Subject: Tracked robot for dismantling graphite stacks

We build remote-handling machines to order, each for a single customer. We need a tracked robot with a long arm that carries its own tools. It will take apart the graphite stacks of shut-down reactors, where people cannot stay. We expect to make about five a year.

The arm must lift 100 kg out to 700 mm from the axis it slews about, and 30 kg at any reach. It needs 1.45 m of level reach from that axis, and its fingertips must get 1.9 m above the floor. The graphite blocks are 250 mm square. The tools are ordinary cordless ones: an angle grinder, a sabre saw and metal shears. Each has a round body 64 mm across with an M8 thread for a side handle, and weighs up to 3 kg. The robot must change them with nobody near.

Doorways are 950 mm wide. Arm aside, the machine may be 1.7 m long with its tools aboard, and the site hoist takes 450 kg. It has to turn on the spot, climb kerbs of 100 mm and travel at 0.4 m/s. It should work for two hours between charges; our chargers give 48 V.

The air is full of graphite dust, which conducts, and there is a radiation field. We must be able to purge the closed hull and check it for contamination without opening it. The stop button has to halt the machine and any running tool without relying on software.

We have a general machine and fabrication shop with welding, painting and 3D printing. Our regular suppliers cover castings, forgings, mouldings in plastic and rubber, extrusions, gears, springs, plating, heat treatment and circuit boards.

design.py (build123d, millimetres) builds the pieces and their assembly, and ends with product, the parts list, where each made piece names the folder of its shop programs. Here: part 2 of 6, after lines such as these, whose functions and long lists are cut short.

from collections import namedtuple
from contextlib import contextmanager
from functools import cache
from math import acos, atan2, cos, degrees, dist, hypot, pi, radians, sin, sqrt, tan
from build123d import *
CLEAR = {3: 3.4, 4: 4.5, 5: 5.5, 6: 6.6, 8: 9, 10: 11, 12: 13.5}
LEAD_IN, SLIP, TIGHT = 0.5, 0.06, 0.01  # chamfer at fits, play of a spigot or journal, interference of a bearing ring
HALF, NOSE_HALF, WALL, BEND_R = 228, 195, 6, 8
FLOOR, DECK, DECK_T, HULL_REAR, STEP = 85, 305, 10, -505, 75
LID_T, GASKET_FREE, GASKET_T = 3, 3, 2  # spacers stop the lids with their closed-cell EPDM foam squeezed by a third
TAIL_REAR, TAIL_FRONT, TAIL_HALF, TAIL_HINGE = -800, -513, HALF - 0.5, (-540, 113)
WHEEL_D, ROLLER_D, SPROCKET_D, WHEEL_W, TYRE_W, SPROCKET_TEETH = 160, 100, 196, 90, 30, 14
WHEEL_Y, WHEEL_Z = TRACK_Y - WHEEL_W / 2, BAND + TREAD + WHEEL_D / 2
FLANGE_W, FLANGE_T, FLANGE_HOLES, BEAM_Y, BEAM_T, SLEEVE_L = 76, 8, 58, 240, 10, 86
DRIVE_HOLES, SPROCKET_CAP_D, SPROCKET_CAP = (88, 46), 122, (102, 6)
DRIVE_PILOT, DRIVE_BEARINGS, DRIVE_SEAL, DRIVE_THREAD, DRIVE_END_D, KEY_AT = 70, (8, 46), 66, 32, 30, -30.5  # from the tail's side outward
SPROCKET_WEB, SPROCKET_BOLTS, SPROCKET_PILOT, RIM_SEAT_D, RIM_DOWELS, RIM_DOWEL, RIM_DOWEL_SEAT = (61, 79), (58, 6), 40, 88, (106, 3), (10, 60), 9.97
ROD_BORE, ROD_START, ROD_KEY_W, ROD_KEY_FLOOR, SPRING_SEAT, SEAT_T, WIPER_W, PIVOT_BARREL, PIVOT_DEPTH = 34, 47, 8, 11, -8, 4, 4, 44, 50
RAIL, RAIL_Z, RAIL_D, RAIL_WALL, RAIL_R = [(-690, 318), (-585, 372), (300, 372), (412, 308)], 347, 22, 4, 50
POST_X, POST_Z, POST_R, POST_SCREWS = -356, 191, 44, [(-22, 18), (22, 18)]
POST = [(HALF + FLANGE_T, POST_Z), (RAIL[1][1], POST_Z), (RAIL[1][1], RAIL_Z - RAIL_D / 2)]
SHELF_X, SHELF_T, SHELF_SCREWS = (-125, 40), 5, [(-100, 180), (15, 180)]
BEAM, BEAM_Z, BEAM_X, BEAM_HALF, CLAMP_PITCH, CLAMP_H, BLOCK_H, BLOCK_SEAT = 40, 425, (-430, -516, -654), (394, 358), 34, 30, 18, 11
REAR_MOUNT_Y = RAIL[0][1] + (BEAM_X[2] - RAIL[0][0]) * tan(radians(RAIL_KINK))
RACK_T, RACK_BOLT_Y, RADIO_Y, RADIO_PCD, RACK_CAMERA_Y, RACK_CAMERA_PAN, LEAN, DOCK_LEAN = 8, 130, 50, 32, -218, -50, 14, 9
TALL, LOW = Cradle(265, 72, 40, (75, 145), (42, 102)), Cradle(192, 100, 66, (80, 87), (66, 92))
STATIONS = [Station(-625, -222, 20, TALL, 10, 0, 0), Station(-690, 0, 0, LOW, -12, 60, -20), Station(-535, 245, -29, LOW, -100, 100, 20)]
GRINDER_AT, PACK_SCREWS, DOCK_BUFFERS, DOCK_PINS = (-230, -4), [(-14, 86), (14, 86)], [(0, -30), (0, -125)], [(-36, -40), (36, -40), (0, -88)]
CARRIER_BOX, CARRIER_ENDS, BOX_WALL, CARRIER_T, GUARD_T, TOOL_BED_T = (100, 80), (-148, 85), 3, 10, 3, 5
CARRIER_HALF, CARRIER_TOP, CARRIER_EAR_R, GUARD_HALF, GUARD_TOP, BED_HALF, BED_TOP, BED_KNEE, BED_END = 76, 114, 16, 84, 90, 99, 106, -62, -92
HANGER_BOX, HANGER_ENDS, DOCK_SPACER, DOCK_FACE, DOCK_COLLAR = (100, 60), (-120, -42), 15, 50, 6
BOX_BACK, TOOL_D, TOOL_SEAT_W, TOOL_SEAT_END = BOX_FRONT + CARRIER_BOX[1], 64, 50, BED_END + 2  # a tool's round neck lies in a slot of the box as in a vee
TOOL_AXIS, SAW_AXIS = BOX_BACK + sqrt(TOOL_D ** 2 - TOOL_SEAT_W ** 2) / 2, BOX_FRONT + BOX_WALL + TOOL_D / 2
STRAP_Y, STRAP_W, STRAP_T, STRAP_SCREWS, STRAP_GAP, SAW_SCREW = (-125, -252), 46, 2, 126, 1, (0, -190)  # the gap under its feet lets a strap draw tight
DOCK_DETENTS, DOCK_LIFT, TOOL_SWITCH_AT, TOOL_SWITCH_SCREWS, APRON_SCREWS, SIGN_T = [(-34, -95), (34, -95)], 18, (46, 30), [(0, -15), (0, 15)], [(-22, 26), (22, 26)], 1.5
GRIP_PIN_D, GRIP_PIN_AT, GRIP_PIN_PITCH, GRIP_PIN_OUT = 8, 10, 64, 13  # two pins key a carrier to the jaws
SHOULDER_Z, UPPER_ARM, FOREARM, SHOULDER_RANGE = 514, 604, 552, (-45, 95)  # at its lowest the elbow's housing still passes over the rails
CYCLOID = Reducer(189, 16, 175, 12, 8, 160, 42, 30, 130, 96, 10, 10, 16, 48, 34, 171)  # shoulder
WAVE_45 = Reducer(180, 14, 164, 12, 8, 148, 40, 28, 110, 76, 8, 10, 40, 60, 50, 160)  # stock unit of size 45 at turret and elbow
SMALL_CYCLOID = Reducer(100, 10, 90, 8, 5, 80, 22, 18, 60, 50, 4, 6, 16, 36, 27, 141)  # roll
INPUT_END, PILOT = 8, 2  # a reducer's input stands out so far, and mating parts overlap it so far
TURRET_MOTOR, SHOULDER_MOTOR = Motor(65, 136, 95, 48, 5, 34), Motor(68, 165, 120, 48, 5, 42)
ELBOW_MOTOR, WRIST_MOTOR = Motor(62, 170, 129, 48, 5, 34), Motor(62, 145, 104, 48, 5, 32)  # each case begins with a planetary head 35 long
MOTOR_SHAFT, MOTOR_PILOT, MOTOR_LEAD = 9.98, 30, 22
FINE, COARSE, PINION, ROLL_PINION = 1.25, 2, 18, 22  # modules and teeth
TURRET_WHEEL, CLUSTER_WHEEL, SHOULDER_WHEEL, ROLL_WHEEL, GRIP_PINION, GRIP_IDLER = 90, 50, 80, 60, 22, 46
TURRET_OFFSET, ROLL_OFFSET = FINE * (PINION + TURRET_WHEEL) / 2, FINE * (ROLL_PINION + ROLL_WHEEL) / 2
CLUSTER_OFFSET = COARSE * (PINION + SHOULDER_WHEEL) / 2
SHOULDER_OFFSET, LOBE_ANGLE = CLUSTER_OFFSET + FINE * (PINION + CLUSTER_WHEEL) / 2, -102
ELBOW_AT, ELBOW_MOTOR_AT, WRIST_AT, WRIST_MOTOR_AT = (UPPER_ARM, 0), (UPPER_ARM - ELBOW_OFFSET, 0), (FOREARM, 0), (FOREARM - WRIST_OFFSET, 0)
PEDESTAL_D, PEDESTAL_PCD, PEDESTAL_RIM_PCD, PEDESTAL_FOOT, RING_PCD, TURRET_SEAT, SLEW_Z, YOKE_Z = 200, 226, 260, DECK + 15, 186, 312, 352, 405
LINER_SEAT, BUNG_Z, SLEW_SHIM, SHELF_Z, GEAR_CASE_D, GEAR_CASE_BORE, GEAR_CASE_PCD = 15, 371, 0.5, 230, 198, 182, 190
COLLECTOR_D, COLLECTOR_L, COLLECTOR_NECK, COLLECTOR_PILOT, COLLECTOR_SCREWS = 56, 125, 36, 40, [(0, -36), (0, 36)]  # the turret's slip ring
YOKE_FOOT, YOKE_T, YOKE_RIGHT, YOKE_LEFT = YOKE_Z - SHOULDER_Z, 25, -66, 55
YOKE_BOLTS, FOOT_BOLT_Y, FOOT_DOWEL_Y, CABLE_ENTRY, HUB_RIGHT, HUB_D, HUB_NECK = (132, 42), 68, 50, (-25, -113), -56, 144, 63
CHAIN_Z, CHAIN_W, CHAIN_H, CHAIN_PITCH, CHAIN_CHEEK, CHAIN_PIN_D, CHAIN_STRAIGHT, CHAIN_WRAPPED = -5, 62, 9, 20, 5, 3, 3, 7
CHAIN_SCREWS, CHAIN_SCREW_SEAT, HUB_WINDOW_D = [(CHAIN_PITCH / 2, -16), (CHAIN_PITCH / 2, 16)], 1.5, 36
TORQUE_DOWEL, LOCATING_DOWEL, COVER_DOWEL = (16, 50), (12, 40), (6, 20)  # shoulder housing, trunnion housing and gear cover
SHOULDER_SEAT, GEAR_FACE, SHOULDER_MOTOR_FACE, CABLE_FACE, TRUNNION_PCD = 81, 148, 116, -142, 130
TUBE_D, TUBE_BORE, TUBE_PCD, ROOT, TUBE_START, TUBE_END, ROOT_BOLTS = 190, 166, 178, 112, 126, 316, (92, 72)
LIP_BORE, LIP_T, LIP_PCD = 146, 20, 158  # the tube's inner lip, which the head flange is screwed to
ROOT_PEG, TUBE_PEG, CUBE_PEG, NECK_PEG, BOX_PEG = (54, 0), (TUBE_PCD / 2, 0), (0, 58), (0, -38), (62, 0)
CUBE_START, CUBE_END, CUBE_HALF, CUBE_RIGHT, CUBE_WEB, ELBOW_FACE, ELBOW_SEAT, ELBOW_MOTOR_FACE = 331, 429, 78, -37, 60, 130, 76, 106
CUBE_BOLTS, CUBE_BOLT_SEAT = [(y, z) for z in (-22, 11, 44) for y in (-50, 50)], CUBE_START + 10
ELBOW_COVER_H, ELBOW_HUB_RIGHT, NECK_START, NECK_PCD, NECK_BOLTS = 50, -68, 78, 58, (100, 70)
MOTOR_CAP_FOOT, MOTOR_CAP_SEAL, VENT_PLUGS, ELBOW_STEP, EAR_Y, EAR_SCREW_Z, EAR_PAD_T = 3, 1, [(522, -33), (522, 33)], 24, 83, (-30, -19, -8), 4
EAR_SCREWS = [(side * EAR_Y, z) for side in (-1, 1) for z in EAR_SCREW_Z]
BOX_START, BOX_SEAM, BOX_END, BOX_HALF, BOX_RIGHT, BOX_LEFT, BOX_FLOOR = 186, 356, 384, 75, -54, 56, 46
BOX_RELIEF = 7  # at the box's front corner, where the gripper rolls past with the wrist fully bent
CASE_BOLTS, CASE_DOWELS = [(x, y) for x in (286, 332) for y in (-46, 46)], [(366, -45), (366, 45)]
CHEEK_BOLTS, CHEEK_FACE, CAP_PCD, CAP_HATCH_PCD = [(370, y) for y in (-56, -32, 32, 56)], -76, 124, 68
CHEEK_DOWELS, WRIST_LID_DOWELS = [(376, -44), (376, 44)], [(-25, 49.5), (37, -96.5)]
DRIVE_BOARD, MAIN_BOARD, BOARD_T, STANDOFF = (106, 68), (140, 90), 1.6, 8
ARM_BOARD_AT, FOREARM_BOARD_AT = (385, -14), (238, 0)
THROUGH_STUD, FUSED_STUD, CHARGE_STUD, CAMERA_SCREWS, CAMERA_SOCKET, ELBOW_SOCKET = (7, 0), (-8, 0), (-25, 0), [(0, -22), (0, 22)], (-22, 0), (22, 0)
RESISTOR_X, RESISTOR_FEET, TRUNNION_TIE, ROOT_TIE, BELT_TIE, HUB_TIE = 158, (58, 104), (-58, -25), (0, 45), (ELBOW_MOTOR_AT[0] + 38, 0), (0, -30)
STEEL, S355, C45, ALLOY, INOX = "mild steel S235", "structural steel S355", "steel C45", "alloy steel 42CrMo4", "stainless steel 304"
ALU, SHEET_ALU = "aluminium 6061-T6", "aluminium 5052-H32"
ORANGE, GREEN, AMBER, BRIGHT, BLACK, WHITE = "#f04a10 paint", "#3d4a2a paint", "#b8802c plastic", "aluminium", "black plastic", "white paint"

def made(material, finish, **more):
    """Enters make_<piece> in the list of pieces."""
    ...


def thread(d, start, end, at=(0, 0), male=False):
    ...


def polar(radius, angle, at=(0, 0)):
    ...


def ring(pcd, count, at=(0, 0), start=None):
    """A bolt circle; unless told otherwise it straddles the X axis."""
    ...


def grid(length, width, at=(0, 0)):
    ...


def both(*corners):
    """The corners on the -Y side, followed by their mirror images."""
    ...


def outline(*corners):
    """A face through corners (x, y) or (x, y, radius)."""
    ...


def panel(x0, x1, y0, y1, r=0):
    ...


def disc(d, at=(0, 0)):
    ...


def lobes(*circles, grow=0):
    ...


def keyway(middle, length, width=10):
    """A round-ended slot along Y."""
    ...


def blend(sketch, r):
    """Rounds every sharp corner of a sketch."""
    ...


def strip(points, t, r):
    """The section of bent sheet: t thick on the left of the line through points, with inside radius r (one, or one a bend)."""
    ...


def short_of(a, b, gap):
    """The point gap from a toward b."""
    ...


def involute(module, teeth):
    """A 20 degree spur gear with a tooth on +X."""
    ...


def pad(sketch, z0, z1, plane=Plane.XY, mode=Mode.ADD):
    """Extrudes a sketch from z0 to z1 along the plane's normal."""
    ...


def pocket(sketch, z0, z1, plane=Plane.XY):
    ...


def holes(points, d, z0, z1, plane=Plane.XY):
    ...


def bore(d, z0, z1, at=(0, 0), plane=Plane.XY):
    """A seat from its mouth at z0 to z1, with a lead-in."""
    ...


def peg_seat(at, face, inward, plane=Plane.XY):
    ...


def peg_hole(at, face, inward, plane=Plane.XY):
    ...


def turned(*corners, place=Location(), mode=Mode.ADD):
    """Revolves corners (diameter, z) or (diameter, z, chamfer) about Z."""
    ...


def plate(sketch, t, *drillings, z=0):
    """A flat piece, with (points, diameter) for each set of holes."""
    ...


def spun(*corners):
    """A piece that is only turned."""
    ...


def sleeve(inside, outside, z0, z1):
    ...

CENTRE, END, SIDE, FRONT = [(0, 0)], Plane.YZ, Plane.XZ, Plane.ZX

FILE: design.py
@made(C45, "blackened steel")
def make_drive_housing():
    seat, end, (inner, outer) = 62 - 2 * TIGHT, DRIVE_SEAL + 8, DRIVE_BEARINGS
    with BuildPart() as housing:  # two taper roller bearings 32007 and a lip seal; a pilot centres it in the tail's side
        turned((seat, 1 - WALL, LEAD_IN), (DRIVE_PILOT - SLIP, 1 - WALL, LEAD_IN), (DRIVE_PILOT - SLIP, 0), (116, 0, LEAD_IN), (116, 10, 1), (74, 10), (74, end, 1),
               (seat, end, 1), (seat, outer), (56, outer), (56, inner + 18), (seat, inner + 18))
        holes(grid(*DRIVE_HOLES), CLEAR[8], 0, 10)
    return housing.part


@made(ALLOY, "steel", threads=[thread(DRIVE_THREAD, DRIVE_BEARINGS[0] - 2.5, -5, male=True)])
def make_sprocket_shaft():
    """The sprocket is bolted to its flange, and the bearings have a nut of their own"""
    face, back, nut_seat = WHEEL_Y - TAIL_HALF + SPROCKET_WEB[0], DRIVE_SEAL + 9.5, DRIVE_BEARINGS[0]
    shoulder, relief, pilot = DRIVE_BEARINGS[1] + 18, DRIVE_THREAD - 2.4, SPROCKET_PILOT - SLIP
    with BuildPart() as shaft:
        turned((0, -56), (DRIVE_END_D - 2 * TIGHT, -56, 1), (DRIVE_END_D - 2 * TIGHT, -5), (DRIVE_THREAD, -4), (DRIVE_THREAD, nut_seat - 2.5), (relief, nut_seat - 2.5),
               (relief, nut_seat + 0.5), (35 + TIGHT, nut_seat + 0.5, LEAD_IN), (35 + TIGHT, shoulder), (45, shoulder, 1), (45, back), (76, back, LEAD_IN), (76, face, LEAD_IN),
               (pilot, face), (pilot, face + 12, 1), (0, face + 12))
        holes(ring(*SPROCKET_BOLTS), 8, back, face)
        pocket(keyway(KEY_AT, 45, 8), DRIVE_END_D / 2 - 4, DRIVE_END_D, END)  # keyway DIN 6885, 8 x 7
    return shaft.part


@made(S355, "steel")
def make_cone_spacer():
    return sleeve(35.5, 43, DRIVE_BEARINGS[0] + 18, DRIVE_BEARINGS[1])  # faced to suit, it sets the taper bearings' preload


@made(STEEL, "zinc steel")
def make_shaft_cap():
    return plate(disc(PIVOT_BARREL - 2), 4, (CENTRE, 8.4))  # the barrel's rubber cap passes over it


@made("aluminium 7075-T6", BRIGHT)
def make_sprocket():
    """The hub. Its flange stands between the two toothed rims, clear of the track's lugs."""
    seat, top = SPROCKET_WEB
    spigot, far = RIM_SEAT_D - 2 * SLIP, WHEEL_W - TYRE_W
    with BuildPart() as wheel:
        turned((78, 2, 1), (spigot, 2, 1), (spigot, TYRE_W), (126, TYRE_W, LEAD_IN), (126, far, LEAD_IN), (spigot, far), (spigot, WHEEL_W - 2, 1), (78, WHEEL_W - 2, 1),
               (78, top), (SPROCKET_PILOT, top), (SPROCKET_PILOT, seat, 1), (78, seat))
        holes(ring(*SPROCKET_BOLTS), CLEAR[8], seat, top)
        holes(ring(*SPROCKET_CAP), 5, TYRE_W, far)
        holes(ring(*RIM_DOWELS, start=0), RIM_DOWEL_SEAT, TYRE_W, far)
    return wheel.part


# ================================================================ Rails and tool magazine
def bent_tube(points, r):
    with BuildPart() as tube:
        with BuildLine() as path:
            FilletPolyline(*points, radius=r)
        with BuildSketch(Plane(path.line @ 0, z_dir=path.line % 0)):
            Circle(RAIL_D / 2)
            Circle(RAIL_D / 2 - RAIL_WALL, mode=Mode.SUBTRACT)
        sweep()
    return tube.part


@made(S355, "zinc steel")
def make_rail():
    return bent_tube(RAIL, RAIL_R)


@made(S355, "zinc steel")
def make_rail_post():
    return bent_tube(POST, POST_R)


@made(S355, "zinc steel")
def make_post_foot():
    return plate(outline((-15, -14, 5), (15, -14, 5), (34, 14, 8), (34, 30, 8), (-34, 30, 8), (-34, 14, 8)), FLANGE_T, (POST_SCREWS, 7), (CENTRE, 8.5))


@made(S355, "zinc steel")
def make_rail_shelf():
    top, half = RAIL_Z - RAIL_D / 2 - SHELF_T, (SHELF_X[1] - SHELF_X[0]) / 2
    with BuildPart() as shelf:
        pad(strip([(150, DECK), (222, DECK), (262, top), (RAIL[1][1] + 6, top)], SHELF_T, 8), -half, half, END)
        holes([(x - sum(SHELF_X) / 2, y) for x, y in SHELF_SCREWS], CLEAR[8], DECK, DECK + SHELF_T)
    return shelf.part


@made(S355, "zinc steel")
def make_shelf_lip():
    return plate(outline((266, 0), (358, 0), (358, 28, 4), (266, 34, 4)), 3)


def beam_section():
    slot = outline(*both((BEAM / 2 + 1, -4), (BEAM / 2 - 4, -4), (BEAM / 2 - 4, -9), (BEAM / 2 - 7, -9), (BEAM / 2 - 12, -4.6)))
    return panel(-BEAM / 2, BEAM / 2, -BEAM / 2, BEAM / 2, 2) - [Rot(0, 0, a) * slot for a in (0, 90, 180, 270)]


def beam(half, mount_y, cross=()):
    with BuildPart() as profile:  # slotted profile 40 x 40, slot 8
        pad(beam_section(), -half, half)
        holes(both((0, mount_y), (0, RACK_BOLT_Y)), CLEAR[8], -BEAM, BEAM, SIDE)
        if cross:
            holes([(0, z) for z in cross], CLEAR[8], -BEAM, BEAM, END)
    return profile.part


@made("aluminium 6063-T6", BRIGHT)
def make_front_beam():
    return beam(BEAM_HALF[0], RAIL[1][1], (-RADIO_Y, RADIO_Y, -RACK_CAMERA_Y))


@made("aluminium 6063-T6", BRIGHT)
def make_middle_beam():
    return beam(BEAM_HALF[0], RAIL[1][1])


@made("aluminium 6063-T6", BRIGHT)
def make_rear_beam():
    return beam(BEAM_HALF[1], REAR_MOUNT_Y)


@made(SHEET_ALU, ORANGE)
def make_beam_cap():
    return plate(panel(-BEAM / 2, BEAM / 2, -BEAM / 2, BEAM / 2, 2), 3)


@made(ALU, BRIGHT)
def make_clamp_block():
    screws = [(-CLAMP_PITCH / 2, 0), (CLAMP_PITCH / 2, 0)]
    with BuildPart() as block:
        pad(panel(-26, 26, -20, 20, 3), 0, BLOCK_H)
        holes(screws, CLEAR[6], 0, BLOCK_H)
        holes(screws, 11, BLOCK_SEAT, BLOCK_H)
        holes(CENTRE, 8, 0, BLOCK_H)
    return block.part


def cradle_feet(size):
    return [(x, y) for x in (-size.height * tan(radians(LEAN)) - 13, size.knee[0] + 9) for y in (-22, 22)]


@made(SHEET_ALU, ORANGE)
def make_rack_plate():
    feet = [tuple((Pos(x, y) * Rot(0, 0, heading) * Pos(*p)).position)[:2] for x, y, heading, size, *_ in STATIONS for p in cradle_feet(size)]
    edge = outline((-412, -262, 10), (-412, 290, 10), (-610, 312, 20), (-700, 200, 40), (-778, 50, 20), (-778, -50, 20), (-722, -288, 15))
    return plate(edge, RACK_T, (feet, 6), ([p for x in BEAM_X for p in both((x, RACK_BOLT_Y))], CLEAR[8]))


def cradle_front_line(size):
    return [(size.toe, 0), size.knee, (10, size.height)]


def cradle_side(size, *windows):
    return plate(outline((-size.height * tan(radians(LEAN)), 0), *cradle_front_line(size), (0, size.height)) - [outline(*((*p, 5) for p in w)) for w in windows], 3)


def cradle_slope(size):
    _, knee, top = cradle_front_line(size)
    return Plane(((knee[0] + top[0]) / 2, 0, (knee[1] + top[1]) / 2), x_dir=(0, 1, 0), z_dir=(top[1] - knee[1], 0, knee[0] - top[0]))


def cradle_apron(size):
    toe, knee, _ = cradle_front_line(size)
    return Plane(((toe[0] + knee[0]) / 2, 0, knee[1] / 2), x_dir=(0, 1, 0), z_dir=(knee[1], 0, toe[0] - knee[0]))


def cradle_front(size, window):
    toe, knee, top = cradle_front_line(size)
    with BuildPart() as front:
        pad(strip([short_of(toe, knee, 0.2), knee, short_of(top, knee, 1)], 3, 3), 3 - size.width / 2, size.width / 2 - 3, SIDE)
        pocket(panel(-18, 18, -window / 2, window / 2, 8), -4, 1, cradle_apron(size))
        holes(grid(*size.screws), 4, -4, 1, cradle_slope(size))
        if size is LOW:
            holes(APRON_SCREWS, 4, -4, 1, cradle_apron(size))
    return front.part


def cradle_back(size):
    edge = panel(3 - size.width / 2, size.width / 2 - 3, 1 - size.height / cos(radians(DOCK_LEAN)), -1)
    return plate(edge - panel(-18, 18, -102, -54, 8), 5, (DOCK_BUFFERS, 8), z=-5)


def cradle_foot(size):
    feet = cradle_feet(size)
    return plate(panel(feet[0][0] - 9, feet[-1][0] + 9, -size.width / 2 - 5, size.width / 2 + 5, 5), 5, (feet, CLEAR[6]))


@made(STEEL, ORANGE)
def make_tall_cradle_side():
    return cradle_side(TALL, [(6, 232), (56, 142), (-27, 98)], [(-48, 58), (52, 114), (33, 36)])


@made(STEEL, ORANGE)
def make_low_cradle_side():
    return cradle_side(LOW, [(6, 168), (58, 86), (-18, 72)])


@made(STEEL, ORANGE)
def make_tall_cradle_front():
    return cradle_front(TALL, 90)


@made(STEEL, ORANGE)
def make_low_cradle_front():
    return cradle_front(LOW, 24)


@made(STEEL, ORANGE)
def make_tall_cradle_back():
    return cradle_back(TALL)


@made(STEEL, ORANGE)
def make_low_cradle_back():
    return cradle_back(LOW)


@made(STEEL, ORANGE)
def make_tall_cradle_foot():
    return cradle_foot(TALL)


@made(STEEL, ORANGE)
def make_low_cradle_foot():
    return cradle_foot(LOW)


@made(SHEET_ALU, ORANGE)
def make_station_plate():
    """It is folded over the cradle's knee, and screwed to slope and apron."""
    (toe, knee, top), half = cradle_front_line(LOW), LOW.screws[0] / 2 + 9
    with BuildPart() as sign:
        pad(strip([short_of(top, knee, 8), knee, short_of(knee, toe, 26)], SIGN_T, SIGN_T), -half, half, SIDE)
        holes(grid(*LOW.screws), CLEAR[4], 0, SIGN_T, cradle_slope(LOW))
        holes(APRON_SCREWS, CLEAR[5], 0, SIGN_T, cradle_apron(LOW))
    return sign.part


@made(SHEET_ALU, ORANGE)
def make_tall_station_plate():
    x, y = (v / 2 + 9 for v in TALL.screws)
    return plate(panel(-x, x, -y, y, 4), SIGN_T, (grid(*TALL.screws), CLEAR[4]))


@made(INOX, "stainless steel")
def make_dock_plate():
    keyholes = [lobes((x, y + 0.2, 5.2), (x, y + 4, 5.2)) + lobes((x, y + 4, 5.2), (x, y + DOCK_LIFT, 10.5)) for x, y in DOCK_PINS]
    return plate(outline((-55, -3, 12), (-55, -102, 20), (-22, -172, 15), (22, -172, 15), (55, -102, 20), (55, -3, 12)) - keyholes, 5, (DOCK_BUFFERS, CLEAR[8]), (DOCK_DETENTS, 10))


@made(INOX, "stainless steel", threads=[thread(8, -2.5, -9, male=True)])
def make_dock_pin():
    with BuildPart() as pin:  # the collar stops on the dock plate, and the cone under the head draws the pin into the slot
        turned((0, -9), (8, -9, 0.8), (8, -2.5), (6, -2.5), (6, 0), (28, 0), (28, DOCK_COLLAR), (10, DOCK_COLLAR), (10, 11.3), (18, 13.5), (18, 17, 2), (0, 17))
        for side in (-1, 1):  # flats for a 24 mm spanner
            pocket(panel(side * 12, side * 15, -15, 15), 0, DOCK_COLLAR)
    return pin.part


@made(ALU, BRIGHT)
def make_dock_spacer():
    return spun((CLEAR[8], 0), (38, 0, LEAD_IN), (38, DOCK_SPACER, LEAD_IN), (CLEAR[8], DOCK_SPACER))


def dock_holes(lift=0):
    return ([(x, y - lift) for x, y in DOCK_PINS], 8), ([(x, y - lift) for x, y in DOCK_DETENTS], 5)


def strap_screws(y=0):
    return [(side * STRAP_SCREWS / 2, y) for side in (-1, 1)]


@made(ALU, BRIGHT)
def make_hanger_plate():
    return plate(panel(-58, 58, HANGER_ENDS[0] - 8, -24, 12), CARRIER_T, *dock_holes())


def box_tube(w, h):
    return panel(-w / 2, w / 2, -h / 2, h / 2) - panel(BOX_WALL - w / 2, w / 2 - BOX_WALL, BOX_WALL - h / 2, h / 2 - BOX_WALL)


@made("aluminium 6063-T6", BRIGHT)
def make_hanger_box():
    """It sets a low station's tool back behind the magazine's plate."""
    return plate(box_tube(*HANGER_BOX), HANGER_ENDS[1] - HANGER_ENDS[0], z=HANGER_ENDS[0])


def carrier_plate(*drillings):
    x, top, r, foot = CARRIER_HALF, CARRIER_TOP, CARRIER_EAR_R, CARRIER_ENDS[0] - 4
    right = [(x, foot, 12), (x, top, r), (x - 2 * r + 4, top, r), (x - 2 * r - 6, top - r, 8)]
    edge = outline(*right, *((-c[0], *c[1:]) for c in right[::-1]))
    return plate(edge, CARRIER_T, ([(side * (x - r), top - r) for side in (-1, 1)], 13), *drillings)


@made(ALU, BRIGHT)
def make_grinder_plate():
    return carrier_plate(*dock_holes(STATIONS[0].height), (strap_screws(STRAP_Y[0]), 6))


@made(ALU, BRIGHT)
def make_saw_plate():
    return carrier_plate((PACK_SCREWS, 6))


@made(ALU, BRIGHT)
def make_shears_plate():
    return carrier_plate((strap_screws(STRAP_Y[0]), 6))


def jaw_guide(half, top, end):
    """The outline of the two plates that lead the jaws onto the box."""
    right = [(CARRIER_BOX[0] / 2, BED_END), (half - 22, BED_END, 10), (half, BED_KNEE, 24), (half, top, 32)]
    right[:0] = [(CARRIER_BOX[0] / 2, end)] * (end < BED_END)
    return outline(*right, *((-c[0], *c[1:]) for c in right[::-1]))


@made(SHEET_ALU, BRIGHT)
def make_guard_plate():
    return plate(jaw_guide(GUARD_HALF, GUARD_TOP, CARRIER_ENDS[0]), GUARD_T)


def grip_pins():
    return [(0, GRIP_PIN_AT), (0, GRIP_PIN_AT + GRIP_PIN_PITCH)]


@made("aluminium 6063-T6", BRIGHT)
def make_grip_box():
    w, h = CARRIER_BOX
    with BuildPart() as box:  # the jaws take a tool by this box
        pad(box_tube(w, h), *CARRIER_ENDS)
        pocket(lobes((0, 20, 2.5), (0, 64, 2.5)), -w, w, END)
        pocket(panel(-TOOL_SEAT_W / 2, TOOL_SEAT_W / 2, CARRIER_ENDS[0] - 10, TOOL_SEAT_END, 4.5), 0, h, SIDE)
        holes(grip_pins(), GRIP_PIN_D, -w, w, END)
    return box.part


@made(INOX, "stainless steel")
def make_grip_pin():
    half, d = CARRIER_BOX[0] / 2 + GRIP_PIN_OUT, GRIP_PIN_D + 0.04
    return spun((0, -half), (6, -half), (d, 4 - half), (d, half - 4), (6, half), (0, half))


@made(SHEET_ALU, BRIGHT)
def make_tool_plate():
    return plate(jaw_guide(BED_HALF, BED_TOP, BED_END), TOOL_BED_T, ([(TOOL_SWITCH_AT[0] + x, TOOL_SWITCH_AT[1] + y) for x, y in TOOL_SWITCH_SCREWS], 4))


@made(SHEET_ALU, ORANGE)
def make_painted_tool_plate():
    return make_tool_plate()


@made(SHEET_ALU, BRIGHT)
def make_saw_splint():
    """It carries the box's front wall on, down to the saw's nose."""
    x, end = CARRIER_HALF, STRAP_Y[1] - 27
    return plate(outline((-x, end, 12), (x, end, 12), (x, STRAP_Y[0], 4), (-x, STRAP_Y[0], 4)) - panel(-CARRIER_BOX[0] / 2 - 0.3, CARRIER_BOX[0] / 2 + 0.3, CARRIER_ENDS[0], 0),
                 GUARD_T + BOX_WALL, (strap_screws(STRAP_Y[1]), 6), ([SAW_SCREW], CLEAR[8]))


def strap(half, height, flat, *drillings):
    foot, crown = STRAP_SCREWS / 2 + 10, half - flat
    with BuildPart() as band:
        pad(strip([(-foot, STRAP_GAP), (-half, STRAP_GAP), (-half, height), (half, height), (half, STRAP_GAP), (foot, STRAP_GAP)], STRAP_T, (2, crown, crown, 2)), -STRAP_W / 2, STRAP_W / 2, SIDE)
        for points, d in ((strap_screws(), 7.5), *drillings):
            holes(points, d, 0, height + STRAP_T)
    return band.part


@made("steel DC01", ORANGE)
def make_tool_strap():
    return strap(TOOL_D / 2 + 0.5, TOOL_D, 4.5)


@made("steel DC01", ORANGE)
def make_carrier_strap():
    """It goes round box and tool; a screw through its crown takes the tool by the thread of its side handle."""
    return strap(CARRIER_BOX[0] / 2 + 1, TOOL_AXIS + TOOL_D / 2 - CARRIER_T, 11, (CENTRE, CLEAR[8] + 0.5))


@made(SHEET_ALU, WHITE)
def make_camera_bracket():
    with BuildPart() as angle:
        pad(strip([(62, 44), (0, 44), (0, -20)], 4, 5), -28, 28, SIDE)
        holes(CENTRE, CLEAR[8], 0, 4, END)
        holes([(34, 0)], CLEAR[8], 40, 44)
    return angle.part


# ================================================================ Turret and shoulder
def flange_ring(size, at=(0, 0)):
    return ring(size.pcd, size.n, at)


def output_ring(size):
    return ring(size.out_pcd, size.out_n)


def board_holes(size, at=(0, 0), turned_round=False):
    length, width = size[::-1] if turned_round else size
    return grid(length - 10, width - 10, at)


@made(S355, ORANGE)
def make_pedestal():
    shoulder, top = TURRET_SEAT + WAVE_45.flange, SLEW_Z + 20
    with BuildPart() as pedestal:
        turned((GEAR_CASE_BORE, DECK - DECK_T, 1), (PEDESTAL_D, DECK - DECK_T, 1), (PEDESTAL_D, DECK), (270, DECK), (270, DECK + 8, 2), (250, DECK + 8), (250, PEDESTAL_FOOT, 1),
               (PEDESTAL_D, PEDESTAL_FOOT), (PEDESTAL_D, top - 0.2, LEAD_IN), (160, top - 0.2, LEAD_IN), (160, SLEW_Z),
               (WAVE_45.body, SLEW_Z), (WAVE_45.body, shoulder, LEAD_IN), (GEAR_CASE_BORE, shoulder))
        holes(ring(PEDESTAL_PCD, 8), CLEAR[10], DECK, PEDESTAL_FOOT)
        holes(ring(PEDESTAL_RIM_PCD, 8, start=0), CLEAR[5], DECK, DECK + 8)
        holes(flange_ring(WAVE_45), WAVE_45.m, shoulder, shoulder + 20)
        holes(ring(RING_PCD, 12), 6, top - 15, top)
    return pedestal.part


@made(S355, ORANGE)
def make_slew_ring():
    with BuildPart() as retainer:
        turned((146, 0), (PEDESTAL_D, 0, LEAD_IN), (PEDESTAL_D, 6, 1), (172, 6), (172, 18, 1), (150, 18, LEAD_IN), (150, 5), (146, 5))
        holes(ring(RING_PCD, 12), CLEAR[6], 0, 6)
    return retainer.part


@made(C45, "zinc steel")
def make_turret_hub():
    with BuildPart() as part:
        turned((38, SLEW_Z + 0.2, LEAD_IN), (110, SLEW_Z + 0.2, 1), (110, SLEW_Z + 20), (125, SLEW_Z + 20, 1.5), (125, YOKE_Z - 14), (166, YOKE_Z - 14), (166, YOKE_Z, 1),
               (50 - SLIP, YOKE_Z), (50 - SLIP, YOKE_Z + 2, LEAD_IN), (42, YOKE_Z + 2, 2), (42, SLEW_Z + 0.2 + LINER_SEAT), (38, SLEW_Z + 0.2 + LINER_SEAT))
        holes(output_ring(WAVE_45), CLEAR[10], SLEW_Z, YOKE_Z)
        holes(output_ring(WAVE_45), 17, YOKE_Z - 11, YOKE_Z)
        holes(grid(*YOKE_BOLTS), 12, YOKE_Z - 14, YOKE_Z)
    return part.part


@made(C45, "blackened steel")
def make_slew_clamp():
    top = SLEW_Z - TURRET_SEAT - WAVE_45.out - SLEW_SHIM
    with BuildPart() as clamp:
        turned((40, 0), (WAVE_45.out_d, 0), (WAVE_45.out_d, -PILOT - SLEW_SHIM, LEAD_IN), (124, -PILOT - SLEW_SHIM), (124, top, LEAD_IN), (40, top))
        holes(output_ring(WAVE_45), CLEAR[10], 0, top)
    return clamp.part


@made(INOX, "stainless steel")
def make_slew_shim():
    """The slew bearing alone carries the turret. This shim, picked in steps of 0.1, sets the flexspline's depth, which may be 0.3 out"""
    return plate(disc(WAVE_45.out_d - 1), SLEW_SHIM, (CENTRE, 48), (output_ring(WAVE_45), CLEAR[10]))


@made(ALU, BRIGHT)
def make_collector_tube():
    with BuildPart() as tube:  # keeps the wires off the reducer's input, and turns the slip ring by its slot
        turned((33, -2, 1), (41.5, -2), (41.5, 0), (38.06, 0), (38.06, LINER_SEAT - 1), (37.5, LINER_SEAT + 1), (37.5, 112), (33, 112))
        pocket(panel(-20, 20, -2.2, 2.2), 104, 112)
    return tube.part


@made("acetal (POM)", "white plastic")
def make_cable_liner():
    """Keeps the wires off a reducer's spinning input, and snaps through the hub's wall"""
    return spun((33, -2, 1), (41.5, -2), (41.5, 0), (37.9, 0), (37.9, LINER_SEAT + 0.2), (38.8, LINER_SEAT + 0.2), (38.8, LINER_SEAT + 1), (37.5, LINER_SEAT + 4), (37.5, 112), (33, 112, 1))


def input_wheel(module, teeth, width, size):
    with BuildPart() as wheel:  # centred on the reducer's input
        pad(involute(module, teeth), 0, width)
        turned((size.in_d, 0), (size.in_d, -PILOT, LEAD_IN), (size.in_d + 10, -PILOT), (size.in_d + 10, 0))
        holes(CENTRE, size.bore, 0, width)
        holes(ring(size.in_pcd, 4), CLEAR[4], 0, width)
    return wheel.part


@made(ALLOY, "steel")
def make_turret_gear():
    return input_wheel(FINE, TURRET_WHEEL, 11, WAVE_45)

@made(ALLOY, "steel")
def make_shoulder_gear():
    return input_wheel(COARSE, SHOULDER_WHEEL, 14, CYCLOID)


@made(ALLOY, "steel")
def make_roll_gear():
    return input_wheel(FINE, ROLL_WHEEL, 7, SMALL_CYCLOID)


def hubbed_pinion(teeth):
    with BuildPart() as pinion:
        pad(disc(19), 0, 10)
        pad(involute(FINE, teeth), 10, 22)
        for mouth in (0, 22):
            bore(10, mouth, 11)
        holes([(0, 5)], 4, 0, 10, END)
    return pinion.part


@made(ALLOY, "steel")
def make_motor_pinion():
    return hubbed_pinion(PINION)


@made(ALLOY, "steel")
def make_cluster_pinion():
    journal = 10 + TIGHT
    with BuildPart() as pinion:
        turned((0, 0), (journal, 0, LEAD_IN), (journal, 8), (14, 8), (14, 10), (22, 10), (22, 28), (16.04, 28), (16.04, 38, LEAD_IN), (14, 38),
               (14, 40), (journal, 40), (journal, 48, LEAD_IN), (0, 48))
        pad(involute(COARSE, PINION), 10, 26)
    return pinion.part


@made(ALLOY, "steel")
def make_cluster_gear():
    with BuildPart() as wheel:
        pad(involute(FINE, CLUSTER_WHEEL), 0, 9)
        bore(16, 0, 9)
    return wheel.part


@made(ALU, BRIGHT)
def make_turret_gear_case():
    neck, seat = DECK - DECK_T - 0.5, TURRET_SEAT - 26
    with BuildPart() as case:  # centred on the reducer, it centres the motor plate and so sets the gears' distance
        turned((GEAR_CASE_BORE, SHELF_Z + 5, LEAD_IN), (GEAR_CASE_D, SHELF_Z + 5, LEAD_IN), (GEAR_CASE_D, neck, LEAD_IN), (WAVE_45.od, neck), (WAVE_45.od, TURRET_SEAT, LEAD_IN),
               (WAVE_45.body, TURRET_SEAT, LEAD_IN), (WAVE_45.body, seat), (GEAR_CASE_BORE, seat))
        holes(flange_ring(WAVE_45), CLEAR[8], seat, TURRET_SEAT)
        holes(ring(GEAR_CASE_PCD, 6), 4, SHELF_Z + 5, SHELF_Z + 19)
    return case.part


@made(ALU, BRIGHT)
def make_turret_motor_plate():
    with BuildPart() as shelf:
        turned((COLLECTOR_PILOT, 0, LEAD_IN), (GEAR_CASE_D, 0, LEAD_IN), (GEAR_CASE_D, 5), (GEAR_CASE_BORE - SLIP, 5), (GEAR_CASE_BORE - SLIP, 8, LEAD_IN), (COLLECTOR_PILOT, 8))
        bore(MOTOR_PILOT, 0, 8, (TURRET_OFFSET, 0))
        holes(ring(TURRET_MOTOR.pcd, 4, (TURRET_OFFSET, 0)), CLEAR[5], 0, 8)
        holes(ring(GEAR_CASE_PCD, 6), CLEAR[4], 0, 5)
        holes(COLLECTOR_SCREWS, 4, 0, 8)
    return shelf.part


def foot_points(y):
    return both((YOKE_FOOT + YOKE_T / 2, y))


def dowel_holes(*sets):
    """Pairs of dowels go in only if the holes of both pieces are held to close positions; each set is (diameter, points on the axes)."""
    return {"features": [{"at": list(p), "d": d, "size": "H7", "position": 0.021} for d, points in sets for p in points]}


@made(S355, ORANGE)
def make_yoke_base():
    with BuildPart() as base:
        pad(panel(-80, 80, YOKE_RIGHT, YOKE_LEFT), 0, YOKE_T)
        pocket(panel(-35, 35, YOKE_RIGHT - 12, YOKE_RIGHT + 40, 9), YOKE_T - 6, YOKE_T)
        pocket(disc(50) + panel(-81, 0, -10, 10), 0, YOKE_T)  # pilot and cable way
        holes(grid(*YOKE_BOLTS), CLEAR[12], 0, YOKE_T)
        holes(grid(*YOKE_BOLTS), 19, 12, YOKE_T)
        for face, way, (d, length) in ((YOKE_LEFT, -1, TORQUE_DOWEL), (YOKE_RIGHT, 1, LOCATING_DOWEL)):
            holes(both((YOKE_T / 2, FOOT_BOLT_Y)), 12, face, face + 21 * way, FRONT)
            for at in both((YOKE_T / 2, FOOT_DOWEL_Y)):
                bore(d, face, face + (length + 1) / 2 * way, at, FRONT)
    return base.part


def on_lobe(along, across=0):
    return polar(hypot(along, across), LOBE_ANGLE + degrees(atan2(across, along)))


def gear_case_edge():
    tail = outline(*((*on_lobe(u, v), r) for u, v, r in ((60, -26, 0), (132, -47, 30), (184, -33, 8), (184, 33, 8), (128, 50, 60), (40, 92, 0))))
    return blend(disc(210) + tail, 14)


def gear_case_screws():
    return [polar(96, LOBE_ANGLE + a) for a in range(60, 301, 40)] + [on_lobe(*p) for p in both((176, 25), (130, 38.5))]


def gear_case_dowels():
    """Reamed through cover and housing together, they keep the cluster's two bearings in line"""
    return [polar(96, LOBE_ANGLE + a) for a in (-45, 45)]


def grease_screws():
    """They shut the holes through which the shoulder's wheel is greased."""
    return [polar(66, LOBE_ANGLE + a) for a in range(55, 306, 50)]


@made(ALU, ORANGE)
def make_shoulder_housing():
    cluster, motor = on_lobe(CLUSTER_OFFSET), on_lobe(SHOULDER_OFFSET)
    floor = SHOULDER_MOTOR_FACE + 12
    with BuildPart() as housing:
        pad(blend(disc(210) + panel(YOKE_FOOT, 0, -78, 78, 3), 11), YOKE_LEFT, YOKE_LEFT + 30)
        pad(disc(210), YOKE_LEFT + 30, SHOULDER_MOTOR_FACE)
        pad(gear_case_edge(), SHOULDER_MOTOR_FACE, GEAR_FACE)
        pocket(disc(CYCLOID.od + 2), YOKE_LEFT, SHOULDER_SEAT)
        bore(CYCLOID.body, SHOULDER_SEAT, floor)
        pocket(blend(disc(170) + lobes((*cluster, 34), (*motor, 31)), 9), floor, GEAR_FACE)
        bore(26, floor, floor - 8, cluster)
        holes([cluster], 20, floor - 9, floor)
        bore(MOTOR_PILOT, SHOULDER_MOTOR_FACE, floor, motor)
        holes(ring(SHOULDER_MOTOR.pcd, 4, motor, LOBE_ANGLE + 45), CLEAR[5], SHOULDER_MOTOR_FACE, floor)
        holes(flange_ring(CYCLOID), CYCLOID.m, SHOULDER_SEAT, SHOULDER_SEAT + 19)
        holes(foot_points(FOOT_BOLT_Y), CLEAR[12], YOKE_LEFT, YOKE_LEFT + 30)
        for at in foot_points(FOOT_DOWEL_Y):  # two full dowels carry the shoulder's torque, with 68 MPa at its peak
            bore(TORQUE_DOWEL[0], YOKE_LEFT, YOKE_LEFT + (TORQUE_DOWEL[1] + 1) / 2, at)
        for at in gear_case_dowels():
            peg_seat(at, GEAR_FACE, -1)
        holes(gear_case_screws(), 5, GEAR_FACE - 13, GEAR_FACE)
    return housing.part


@made(ALU, ORANGE)
def make_shoulder_cover():
    cluster, motor = on_lobe(CLUSTER_OFFSET), on_lobe(SHOULDER_OFFSET)
    with BuildPart() as cover:
        pad(gear_case_edge(), 0, 8)
        pad(blend(disc(150) + lobes((*cluster, 40), (*motor, 22)), 9), 8, 15)
        pad(disc(38), 15, 21)
        pad(lobes((*cluster, 40), (*motor, 22)), 15, 24)
        pad(disc(32, motor), 24, 30)
        pocket(lobes((*cluster, 35), (*motor, 16)), 0, 12)
        pocket(disc(50), 0, 4)
        bore(26, 12, 20.3, cluster)
        holes([cluster], 20, 12, 21.3)
        holes(gear_case_screws(), CLEAR[5], 0, 8)
        holes(grease_screws(), 4, 0, 15)
        for at in gear_case_dowels():
            bore(COVER_DOWEL[0], 0, 8, at)
    return cover.part


def cable_case_edge(inset=0, foot=YOKE_FOOT):
    return outline(*both((foot, inset - 82, 6 + inset / 2), (82 - inset, inset - 82, 72 - inset)))


def cable_case_screws():
    return both((-100, -36), (-60, -77), (-18, -77), (24, -76), (57.5, -57.5)) + [(77, 0), (-100, 0)]


@made(ALU, ORANGE)
def make_trunnion_housing():
    with BuildPart() as housing:
        pad(cable_case_edge(), CABLE_FACE, YOKE_RIGHT)
        pocket(cable_case_edge(10, -80), CABLE_FACE, YOKE_RIGHT - 18)
        bore(85 - TIGHT, YOKE_RIGHT, YOKE_RIGHT - 13.5)
        holes(CENTRE, 78, YOKE_RIGHT - 18, YOKE_RIGHT)
        holes(foot_points(FOOT_BOLT_Y), CLEAR[12], CABLE_FACE, YOKE_RIGHT)
        holes(foot_points(FOOT_BOLT_Y), 19, CABLE_FACE, YOKE_RIGHT - 30)
        for at in foot_points(FOOT_DOWEL_Y):
            bore(LOCATING_DOWEL[0], YOKE_RIGHT, YOKE_RIGHT - (LOCATING_DOWEL[1] + 1) / 2, at)
        holes(cable_case_screws(), 4, CABLE_FACE, CABLE_FACE + 11)
        holes([CABLE_ENTRY], 22, 60, 83, SIDE)
        holes([TRUNNION_TIE], 4, YOKE_RIGHT - 18, YOKE_RIGHT - 7)
    return housing.part


@made(SHEET_ALU, ORANGE)
def make_trunnion_cover():
    return plate(cable_case_edge(), LID_T, (cable_case_screws() + CAMERA_SCREWS, CLEAR[4]), ([(-CAMERA_SOCKET[0], 0)], 20))


# ================================================================ Upper arm
def chain_places():
    """Each link at its first pin, X along the chain and Y away from the hub: from under the hub round its front, and straight on to the neck."""
    r, run, y = (HUB_D + CHAIN_H) / 2, (CHAIN_STRAIGHT + 0.5) * CHAIN_PITCH, HUB_NECK + CHAIN_H / 2
    x = sqrt(r ** 2 + run ** 2 - y ** 2)
    leave, step = degrees(atan2(y, x) + atan2(run, r)) - 90, 2 * degrees(atan2(CHAIN_PITCH / 2, r))
    wrapped = [Rot(0, 0, leave + k * step) * Pos(-CHAIN_PITCH / 2, r, CHAIN_Z) for k in range(CHAIN_WRAPPED, -1, -1)]
    return [*wrapped, *(wrapped[-1] * Pos((k + 1) * CHAIN_PITCH, 0) for k in range(CHAIN_STRAIGHT)), Pos(x, y, CHAIN_Z)]


def chain_ends():
    return chain_places()[0], chain_places()[-1]


@made(ALU, ORANGE)
def make_shoulder_hub():
    face = SHOULDER_SEAT - CYCLOID.out
    with BuildPart() as part:
        pad(blend(disc(HUB_D) + panel(0, ROOT, -HUB_NECK, HUB_NECK, 2), 20), HUB_RIGHT, face + PILOT)
        bore(CYCLOID.out_d, face + PILOT, face)
        bore(116, HUB_RIGHT, face - 15)
        holes(output_ring(CYCLOID), CLEAR[10], face - 15, face)
        holes(ring(TRUNNION_PCD, 6, start=0), 6, HUB_RIGHT, HUB_RIGHT + 14)
        bore(40, ROOT, 50, plane=END)
        holes(grid(*ROOT_BOLTS), 12, ROOT - 27, ROOT, END)
        peg_seat(ROOT_PEG, ROOT, -1, END)
        holes([(CHAIN_Z, 0)], HUB_WINDOW_D, 0, HUB_D / 2, FRONT)  # here the wires are led round from the trunnion into the tube
        for end in chain_ends():
            holes(CHAIN_SCREWS, 4, 0, CHAIN_H / 2 + 10, Plane(end * SIDE.location))
    return part.part


def chain_link(tongues=True, fork=True):
    """Two cheeks and a ribbed bridge. The fork at its far end takes the next link's tongues; an end link has only one of the two, and is screwed down."""
    r, outer, inner = CHAIN_H / 2, CHAIN_W / 2, CHAIN_W / 2 - CHAIN_CHEEK
    start, end = (r + 0.5) * tongues, CHAIN_PITCH - (r + 0.5) * fork
    with BuildPart() as link:
        pad(panel(start, end, -r, r, 1), -outer, outer)
        pad(panel(2 * tongues, CHAIN_PITCH - 2 * fork, -1.5, 1.5), CHAIN_CHEEK + 1 - inner, inner - CHAIN_CHEEK - 1)
        for side in (-1, 1):
            if tongues:
                pad(lobes((0, 0, r), (CHAIN_PITCH / 2, 0, r)) - disc(CHAIN_PIN_D + 0.2), side * (inner - CHAIN_CHEEK), side * (inner - 0.4))
            if fork:
                pad(lobes((CHAIN_PITCH / 2, 0, r), (CHAIN_PITCH, 0, r)) - disc(CHAIN_PIN_D - 0.1, (CHAIN_PITCH, 0)), side * inner, side * outer)
        if not (tongues and fork):
            holes(CHAIN_SCREWS, 4.8, -r, r, SIDE)
            pocket(Sketch() + [panel(0, CHAIN_PITCH, z - 4.4, z + 4.4) for _, z in CHAIN_SCREWS], -r, -CHAIN_SCREW_SEAT, SIDE)
    return link.part


@made("PA12", BLACK)
def make_chain_link():
    return chain_link()


@made("PA12", BLACK)
def make_lower_chain_end():
    return chain_link(tongues=False)


@made("PA12", BLACK)
def make_upper_chain_end():
    return chain_link(fork=False)


@made(ALU, BRIGHT)
def make_shoulder_trunnion():
    with BuildPart() as trunnion:
        turned((48, -3, 2), (116 - SLIP, -3, LEAD_IN), (116 - SLIP, 0), (176, 0, 1), (176, 9, 1), (66, 9), (66, 10), (60 + TIGHT, 10), (60 + TIGHT, 24, LEAD_IN), (48, 24, 3))
        holes(ring(TRUNNION_PCD, 6, start=0), CLEAR[6], 0, 9)
        holes(ring(TRUNNION_PCD, 6, start=0), 11.5, 4, 9)
    return trunnion.part


@made(ALU, ORANGE)
def make_root_flange():
    with BuildPart() as flange:
        turned((34, ROOT - 3, 1), (40 - SLIP, ROOT - 3, LEAD_IN), (40 - SLIP, ROOT), (160, ROOT), (160, ROOT + 6), (TUBE_D, ROOT + 6, 1), (TUBE_D, TUBE_START),
               (TUBE_BORE - SLIP, TUBE_START), (TUBE_BORE - SLIP, TUBE_START + 4, 1), (34, TUBE_START + 4, 2))
        holes(grid(*ROOT_BOLTS), CLEAR[12], ROOT, TUBE_START + 4)
        holes(ring(TUBE_PCD, 12), CLEAR[6], ROOT, TUBE_START)
        holes([ROOT_TIE], 4, TUBE_START - 7, TUBE_START + 4)
        peg_hole(ROOT_PEG, ROOT, 1)
        peg_hole(TUBE_PEG, TUBE_START, -1)
    return flange.part


def lip_peg():
    return polar(LIP_PCD / 2, 15)


@made(ALU, ORANGE)
def make_arm_tube():
    with BuildPart() as tube:
        turned((TUBE_BORE, TUBE_START, LEAD_IN), (TUBE_D, TUBE_START, LEAD_IN), (TUBE_D, TUBE_END, LEAD_IN), (LIP_BORE, TUBE_END, LEAD_IN),
               (LIP_BORE, TUBE_END - LIP_T), (TUBE_BORE, TUBE_END - LIP_T))
        holes(ring(TUBE_PCD, 12), 6, TUBE_START, TUBE_START + 16)
        holes(ring(LIP_PCD, 12, start=0), 6, TUBE_END - 16, TUBE_END)
        peg_seat(TUBE_PEG, TUBE_START, 1)
        peg_seat(lip_peg(), TUBE_END, -1)
    return tube.part


@made(ALU, ORANGE)
def make_head_flange():
    with BuildPart() as flange:
        turned((34, TUBE_END - 4, 2), (LIP_BORE - SLIP, TUBE_END - 4, 1), (LIP_BORE - SLIP, TUBE_END), (TUBE_D, TUBE_END),
               (TUBE_D, CUBE_START, 9), (40 - SLIP, CUBE_START), (40 - SLIP, CUBE_START + 3, LEAD_IN), (34, CUBE_START + 3, 1))
        holes(CUBE_BOLTS, 8, TUBE_END - 4, CUBE_START)
        holes(ring(LIP_PCD, 12, start=0), CLEAR[6], TUBE_END, CUBE_START)
        holes(ring(LIP_PCD, 12, start=0), 11, CUBE_START - 6.5, CUBE_START)
        peg_hole(lip_peg(), TUBE_END, 1)
        peg_seat(CUBE_PEG, CUBE_START, -1)
    return flange.part


def elbow_edge(start):
    return blend(disc(188, ELBOW_AT) + panel(start, UPPER_ARM, -CUBE_HALF, CUBE_HALF, 2), 40)


def cube_screws():
    return [(x, y) for x in (CUBE_START + 7, CUBE_END - 4) for y in (-71, 71)] + both((CUBE_END - 4, 30), ((CUBE_START + CUBE_END) / 2, 73.5)) + [(CUBE_START + 7, 0)]


def elbow_screws():
    return [polar(84, a, ELBOW_AT) for a in range(-120, 121, 40)] + both((495, -70), (442, -66))


def elbow_side_screws():
    return both((438, -28), (438, -60), (481, -71), (522, -71))


def motor_cap_screws(at=(0, 0)):
    return [polar(43, a, at) for a in (60, 120, 240, 300)]


def elbow_hood_screws():
    return [polar(56, a, ELBOW_AT) for a in (-110, -40, 40, 110)] + [polar(46, a, ELBOW_MOTOR_AT) for a in (90, 135, 180, 225, 270)]


def elbow_hood_room(wall=0):
    return lobes((*ELBOW_MOTOR_AT, 38), (*ELBOW_AT, 44), grow=wall)


@made(ALU, ORANGE)
def make_elbow_housing():
    room, inner, floor = panel(CUBE_START + 18, CUBE_END - 8, -70, 70, 11), ELBOW_SEAT - WAVE_45.flange, ELBOW_MOTOR_FACE + 8
    with BuildPart() as housing:
        pad(elbow_edge(CUBE_START), inner, ELBOW_FACE)
        pad(outline(*both((CUBE_START, -CUBE_HALF, 2), (CUBE_END, -CUBE_HALF))), CUBE_RIGHT, inner)
        pad(outline(*both((CUBE_END - 40, -CUBE_HALF), (CUBE_END - 28, -CUBE_HALF, 20), (CUBE_END - 6, -91, 2), (CUBE_END, -91, 2))), CUBE_RIGHT, 10)  # ears
        for side in (-1, 1):
            pocket(panel(side * CUBE_HALF, side * 120, 0, 30, 11), CUBE_END - 40, CUBE_END, END)
            pocket(panel(CUBE_BOLT_SEAT, CUBE_END - 40, side * 32, side * 70, 11), CUBE_RIGHT, CUBE_WEB)
        pocket(room, CUBE_RIGHT, CUBE_WEB)
        pocket(room, CUBE_WEB + 10, ELBOW_FACE)
        pocket(panel(CUBE_START + 24, CUBE_END - 14, 43, 69, 11), CUBE_WEB, CUBE_WEB + 10)
        pocket(disc(WAVE_45.od + 1, ELBOW_AT) + panel(ELBOW_MOTOR_AT[0], UPPER_ARM, -20, 20), inner, ELBOW_SEAT)
        bore(WAVE_45.body, ELBOW_SEAT, ELBOW_FACE, ELBOW_AT)
        pocket(disc(ELBOW_MOTOR.d + 6, ELBOW_MOTOR_AT), inner, ELBOW_MOTOR_FACE)
        holes([ELBOW_MOTOR_AT], MOTOR_PILOT + 3, ELBOW_MOTOR_FACE, floor)  # the motor shifts in its holes to tension the belt
        pocket(lobes((*ELBOW_MOTOR_AT, 32), (*ELBOW_AT, 75)), floor, ELBOW_FACE)
        pocket(panel(CUBE_END - 30, ELBOW_MOTOR_AT[0] - 24, -18, 18, 11), ELBOW_SEAT, ELBOW_FACE)  # cable way
        holes(ring(ELBOW_MOTOR.pcd, 4, ELBOW_MOTOR_AT), CLEAR[6], ELBOW_MOTOR_FACE, floor)
        holes(flange_ring(WAVE_45, ELBOW_AT), WAVE_45.m, ELBOW_SEAT, ELBOW_SEAT + 24)
        holes(elbow_screws(), 5, ELBOW_FACE - 13, ELBOW_FACE)
        holes(cube_screws(), 4, CUBE_RIGHT, CUBE_RIGHT + 11)
        holes(cube_screws(), 4, ELBOW_FACE - 11, ELBOW_FACE)
        holes(board_holes(DRIVE_BOARD, ARM_BOARD_AT, True), 3, CUBE_WEB, CUBE_WEB + 10)
        bore(40, CUBE_START, CUBE_START + 19, plane=END)
        holes(CUBE_BOLTS, CLEAR[8], CUBE_START, CUBE_BOLT_SEAT, END)
        holes(CUBE_BOLTS, 14, CUBE_END - 8, CUBE_END, END)  # screws and driver come through the far wall
        peg_hole(CUBE_PEG, CUBE_START, 1, END)
        holes(elbow_side_screws() + motor_cap_screws(ELBOW_MOTOR_AT), 4, inner, inner + 12)
        holes(EAR_SCREWS, 4, CUBE_END - 8, CUBE_END, END)
        holes([BELT_TIE], 4, floor - 11, floor)
    return housing.part


@made(S355, ORANGE)
def make_elbow_side_plate():
    return plate(elbow_edge(CUBE_END + 1.3), LID_T, ([ELBOW_AT], WAVE_45.body + 1), (flange_ring(WAVE_45, ELBOW_AT), CLEAR[8]),
                 ([ELBOW_MOTOR_AT], ELBOW_MOTOR.d + 4), (elbow_side_screws() + motor_cap_screws(ELBOW_MOTOR_AT), CLEAR[4]))


@made(SHEET_ALU, ORANGE)
def make_board_cover():
    return plate(panel(CUBE_START + 1, CUBE_END + 1, -CUBE_HALF, CUBE_HALF, 2), LID_T, (cube_screws(), CLEAR[4]))


@made(ALU, ORANGE)
def make_elbow_cover():
    with BuildPart() as cover:
        pad(elbow_edge(CUBE_END + 1.3), 0, 8)
        pad(lobes((*ELBOW_MOTOR_AT, 50), (*ELBOW_AT, 67)), 8, ELBOW_STEP)
        pocket(lobes((*ELBOW_MOTOR_AT, 40), (*ELBOW_AT, 61)), 0, 19)
        pocket(elbow_hood_room(), 0, ELBOW_STEP)
        holes(elbow_screws(), CLEAR[5], 0, 8)
        holes(elbow_hood_screws(), 4, 0, ELBOW_STEP)
    return cover.part


@made(ALU, ORANGE)
def make_elbow_hood():
    """It carries the camera, and comes off for the belt's tension and the wires."""
    with BuildPart() as hood:
        pad(lobes((*ELBOW_MOTOR_AT, 50), (*ELBOW_AT, 61)), ELBOW_STEP, ELBOW_STEP + LID_T)
        pad(elbow_hood_room(LID_T), ELBOW_STEP, ELBOW_COVER_H)
        pocket(elbow_hood_room(), ELBOW_STEP, ELBOW_COVER_H - LID_T)
        holes(elbow_hood_screws() + [(UPPER_ARM + x, y) for x, y in CAMERA_SCREWS], CLEAR[4], ELBOW_STEP, ELBOW_COVER_H)
        holes(VENT_PLUGS, 6.5, ELBOW_STEP, ELBOW_COVER_H)
        holes([(UPPER_ARM + ELBOW_SOCKET[0], 0)], 20, ELBOW_STEP, ELBOW_COVER_H)
    return hood.part


@made(S355, ORANGE)
def make_elbow_stop():
    """Should the elbow overrun its range, the forearm's steel neck plate lands on this pad and not on the housing."""
    return plate(panel(-9, 8, CUBE_RIGHT, -1, 2), EAR_PAD_T, ([(0, z) for z in EAR_SCREW_Z], CLEAR[4]))


def motor_cap_foot():
    return blend(disc(82) + [disc(12, p) for p in motor_cap_screws()], 6.5) - disc(ELBOW_MOTOR.d + 4)


@made(ALU, ORANGE)
def make_elbow_motor_cap():
    inside, depth = ELBOW_MOTOR.d + 4, ELBOW_MOTOR.length - (ELBOW_MOTOR_FACE - ELBOW_SEAT + WAVE_45.flange + LID_T)
    with BuildPart() as cap:  # its foot is screwed down on a gasket, and it stands clear of the motor
        pad(motor_cap_foot(), 0, MOTOR_CAP_FOOT)
        turned((inside, 0), (72, 0), (72, depth + 3, 1.5), (0, depth + 3), (0, depth), (inside, depth))
        holes(motor_cap_screws(), CLEAR[4], 0, MOTOR_CAP_FOOT)
    return cap.part


@made("rubber NBR", "black rubber")
def make_motor_cap_gasket():
    return plate(motor_cap_foot(), MOTOR_CAP_SEAL, (motor_cap_screws(), CLEAR[4]))


# ================================================================ Forearm
def elbow_hub_edge():
    return lobes((0, 0, 57), (NECK_START - 4, -41, 4), (NECK_START - 4, 41, 4))


def elbow_hub_screws():
    return [polar(52, a) for a in (90, 150, 210, 270)] + both((66, -32))


@made(ALU, ORANGE)
def make_elbow_hub():
    face = ELBOW_SEAT - WAVE_45.out
    with BuildPart() as part:
        pad(elbow_hub_edge(), ELBOW_HUB_RIGHT, face - 10)
        pad(lobes((0, 0, 75), (NECK_START - 4, -41, 4), (NECK_START - 4, 41, 4)), face - 10, face + PILOT)
        bore(WAVE_45.out_d, face + PILOT, face)
        pocket(disc(95), ELBOW_HUB_RIGHT, face - LINER_SEAT)
        holes(CENTRE, 38, face - LINER_SEAT, face)
        holes(output_ring(WAVE_45), CLEAR[10], face - LINER_SEAT, face)
        holes(elbow_hub_screws(), 4, ELBOW_HUB_RIGHT, ELBOW_HUB_RIGHT + 11)
        bore(40, NECK_START, 38, plane=END)
        holes(ring(NECK_PCD, 8), 8, NECK_START - 20, NECK_START, END)
        peg_seat(NECK_PEG, NECK_START, -1, END)
        holes([HUB_TIE], 4, -60, 0, END)
    return part.part


@made(SHEET_ALU, ORANGE)
def make_elbow_hub_cover():
    return plate(elbow_hub_edge(), LID_T, (elbow_hub_screws(), CLEAR[4]))


@made(S355, ORANGE)
def make_forearm_neck():
    with BuildPart() as neck:
        turned((34, NECK_START - 3, 1), (40 - SLIP, NECK_START - 3, LEAD_IN), (40 - SLIP, NECK_START), (88, NECK_START, LEAD_IN), (88, BOX_START - 8), (84 - 2 * SLIP, BOX_START - 8),
               (84 - 2 * SLIP, BOX_START + 3, LEAD_IN), (78, BOX_START + 3), (78, NECK_START + 10), (34, NECK_START + 10, 2))
        holes(ring(NECK_PCD, 8), CLEAR[8], NECK_START, NECK_START + 10)
        peg_hole(NECK_PEG, NECK_START, 1)
    return neck.part


@made(S355, ORANGE)
def make_neck_plate():
    with BuildPart() as flange:
        pad(panel(-BOX_HALF, BOX_HALF, BOX_RIGHT, -BOX_RIGHT, 4), 0, 8)
        holes(CENTRE, 84.2, 0, 8)
        holes(grid(*NECK_BOLTS), CLEAR[10], 0, 8)
        peg_hole(BOX_PEG, 8, -1)
    return flange.part


@made(S355, ORANGE)
def make_neck_rib():
    return plate(outline((NECK_START + 4, -44), (NECK_START + 10, -52), (BOX_START - 8, -52), (BOX_START - 8, -44)), 6, z=-3)


def box_screws():
    return both((BOX_START + 7, -70), (270, -70.5), (BOX_SEAM - 7, -70), (BOX_SEAM - 7, -24)) + [(BOX_START + 10, 0)]


@made(ALU, ORANGE)
def make_forearm_box():
    relieved = BOX_HALF - BOX_RELIEF
    with BuildPart() as box:
        pad(outline((BOX_START, -BOX_HALF, 3), (BOX_END, -BOX_HALF, 3), (BOX_END, relieved, 3), (BOX_SEAM + BOX_RELIEF, relieved, 11),
                    (BOX_SEAM, BOX_HALF, 3), (BOX_START, BOX_HALF, 3)), BOX_RIGHT, BOX_LEFT)
        pocket(panel(BOX_START + 16, BOX_SEAM - 12, -66, 66, 11), BOX_RIGHT, BOX_FLOOR)
        pocket(panel(BOX_SEAM - 30, BOX_END - 4, -16, 16, 9), BOX_RIGHT, BOX_RIGHT + 26)  # cable way
        holes([WRIST_MOTOR_AT], WRIST_MOTOR.d + 1.5, BOX_FLOOR, BOX_LEFT)
        holes(CASE_BOLTS, CLEAR[10], BOX_FLOOR, BOX_LEFT)
        holes(CASE_DOWELS, 10, BOX_LEFT - 12.5, BOX_LEFT)
        holes(board_holes(DRIVE_BOARD, FOREARM_BOARD_AT, True), 3, BOX_FLOOR, BOX_LEFT - 2)
        holes(box_screws(), 4, BOX_RIGHT, BOX_RIGHT + 11)
        holes(CHEEK_BOLTS, 8, BOX_RIGHT, BOX_RIGHT + 18)
        holes(CHEEK_DOWELS, 6, BOX_RIGHT, BOX_RIGHT + 10)
        holes(CENTRE, 60, BOX_START, BOX_START + 17, END)
        bore(84, BOX_START, BOX_START + 4, plane=END)
        peg_seat(BOX_PEG, BOX_START, 1, END)
        holes(grid(*NECK_BOLTS), 10, BOX_START, BOX_START + 17, END)
    return box.part


@made(SHEET_ALU, ORANGE)
def make_forearm_cover():
    return plate(panel(BOX_START, BOX_SEAM - 1, -BOX_HALF, BOX_HALF, 3), LID_T, (box_screws(), CLEAR[4]))


def wrist_case_edge(inset=0):
    arm = outline(*both((262 + inset, inset / 2 - 30, 8), (278 + inset, inset - 60, 12), (FOREARM, inset - 60)))
    return blend(disc(176 - 2 * inset, WRIST_AT) + disc(140 - 2 * inset, (440, 0)) + arm, 12)
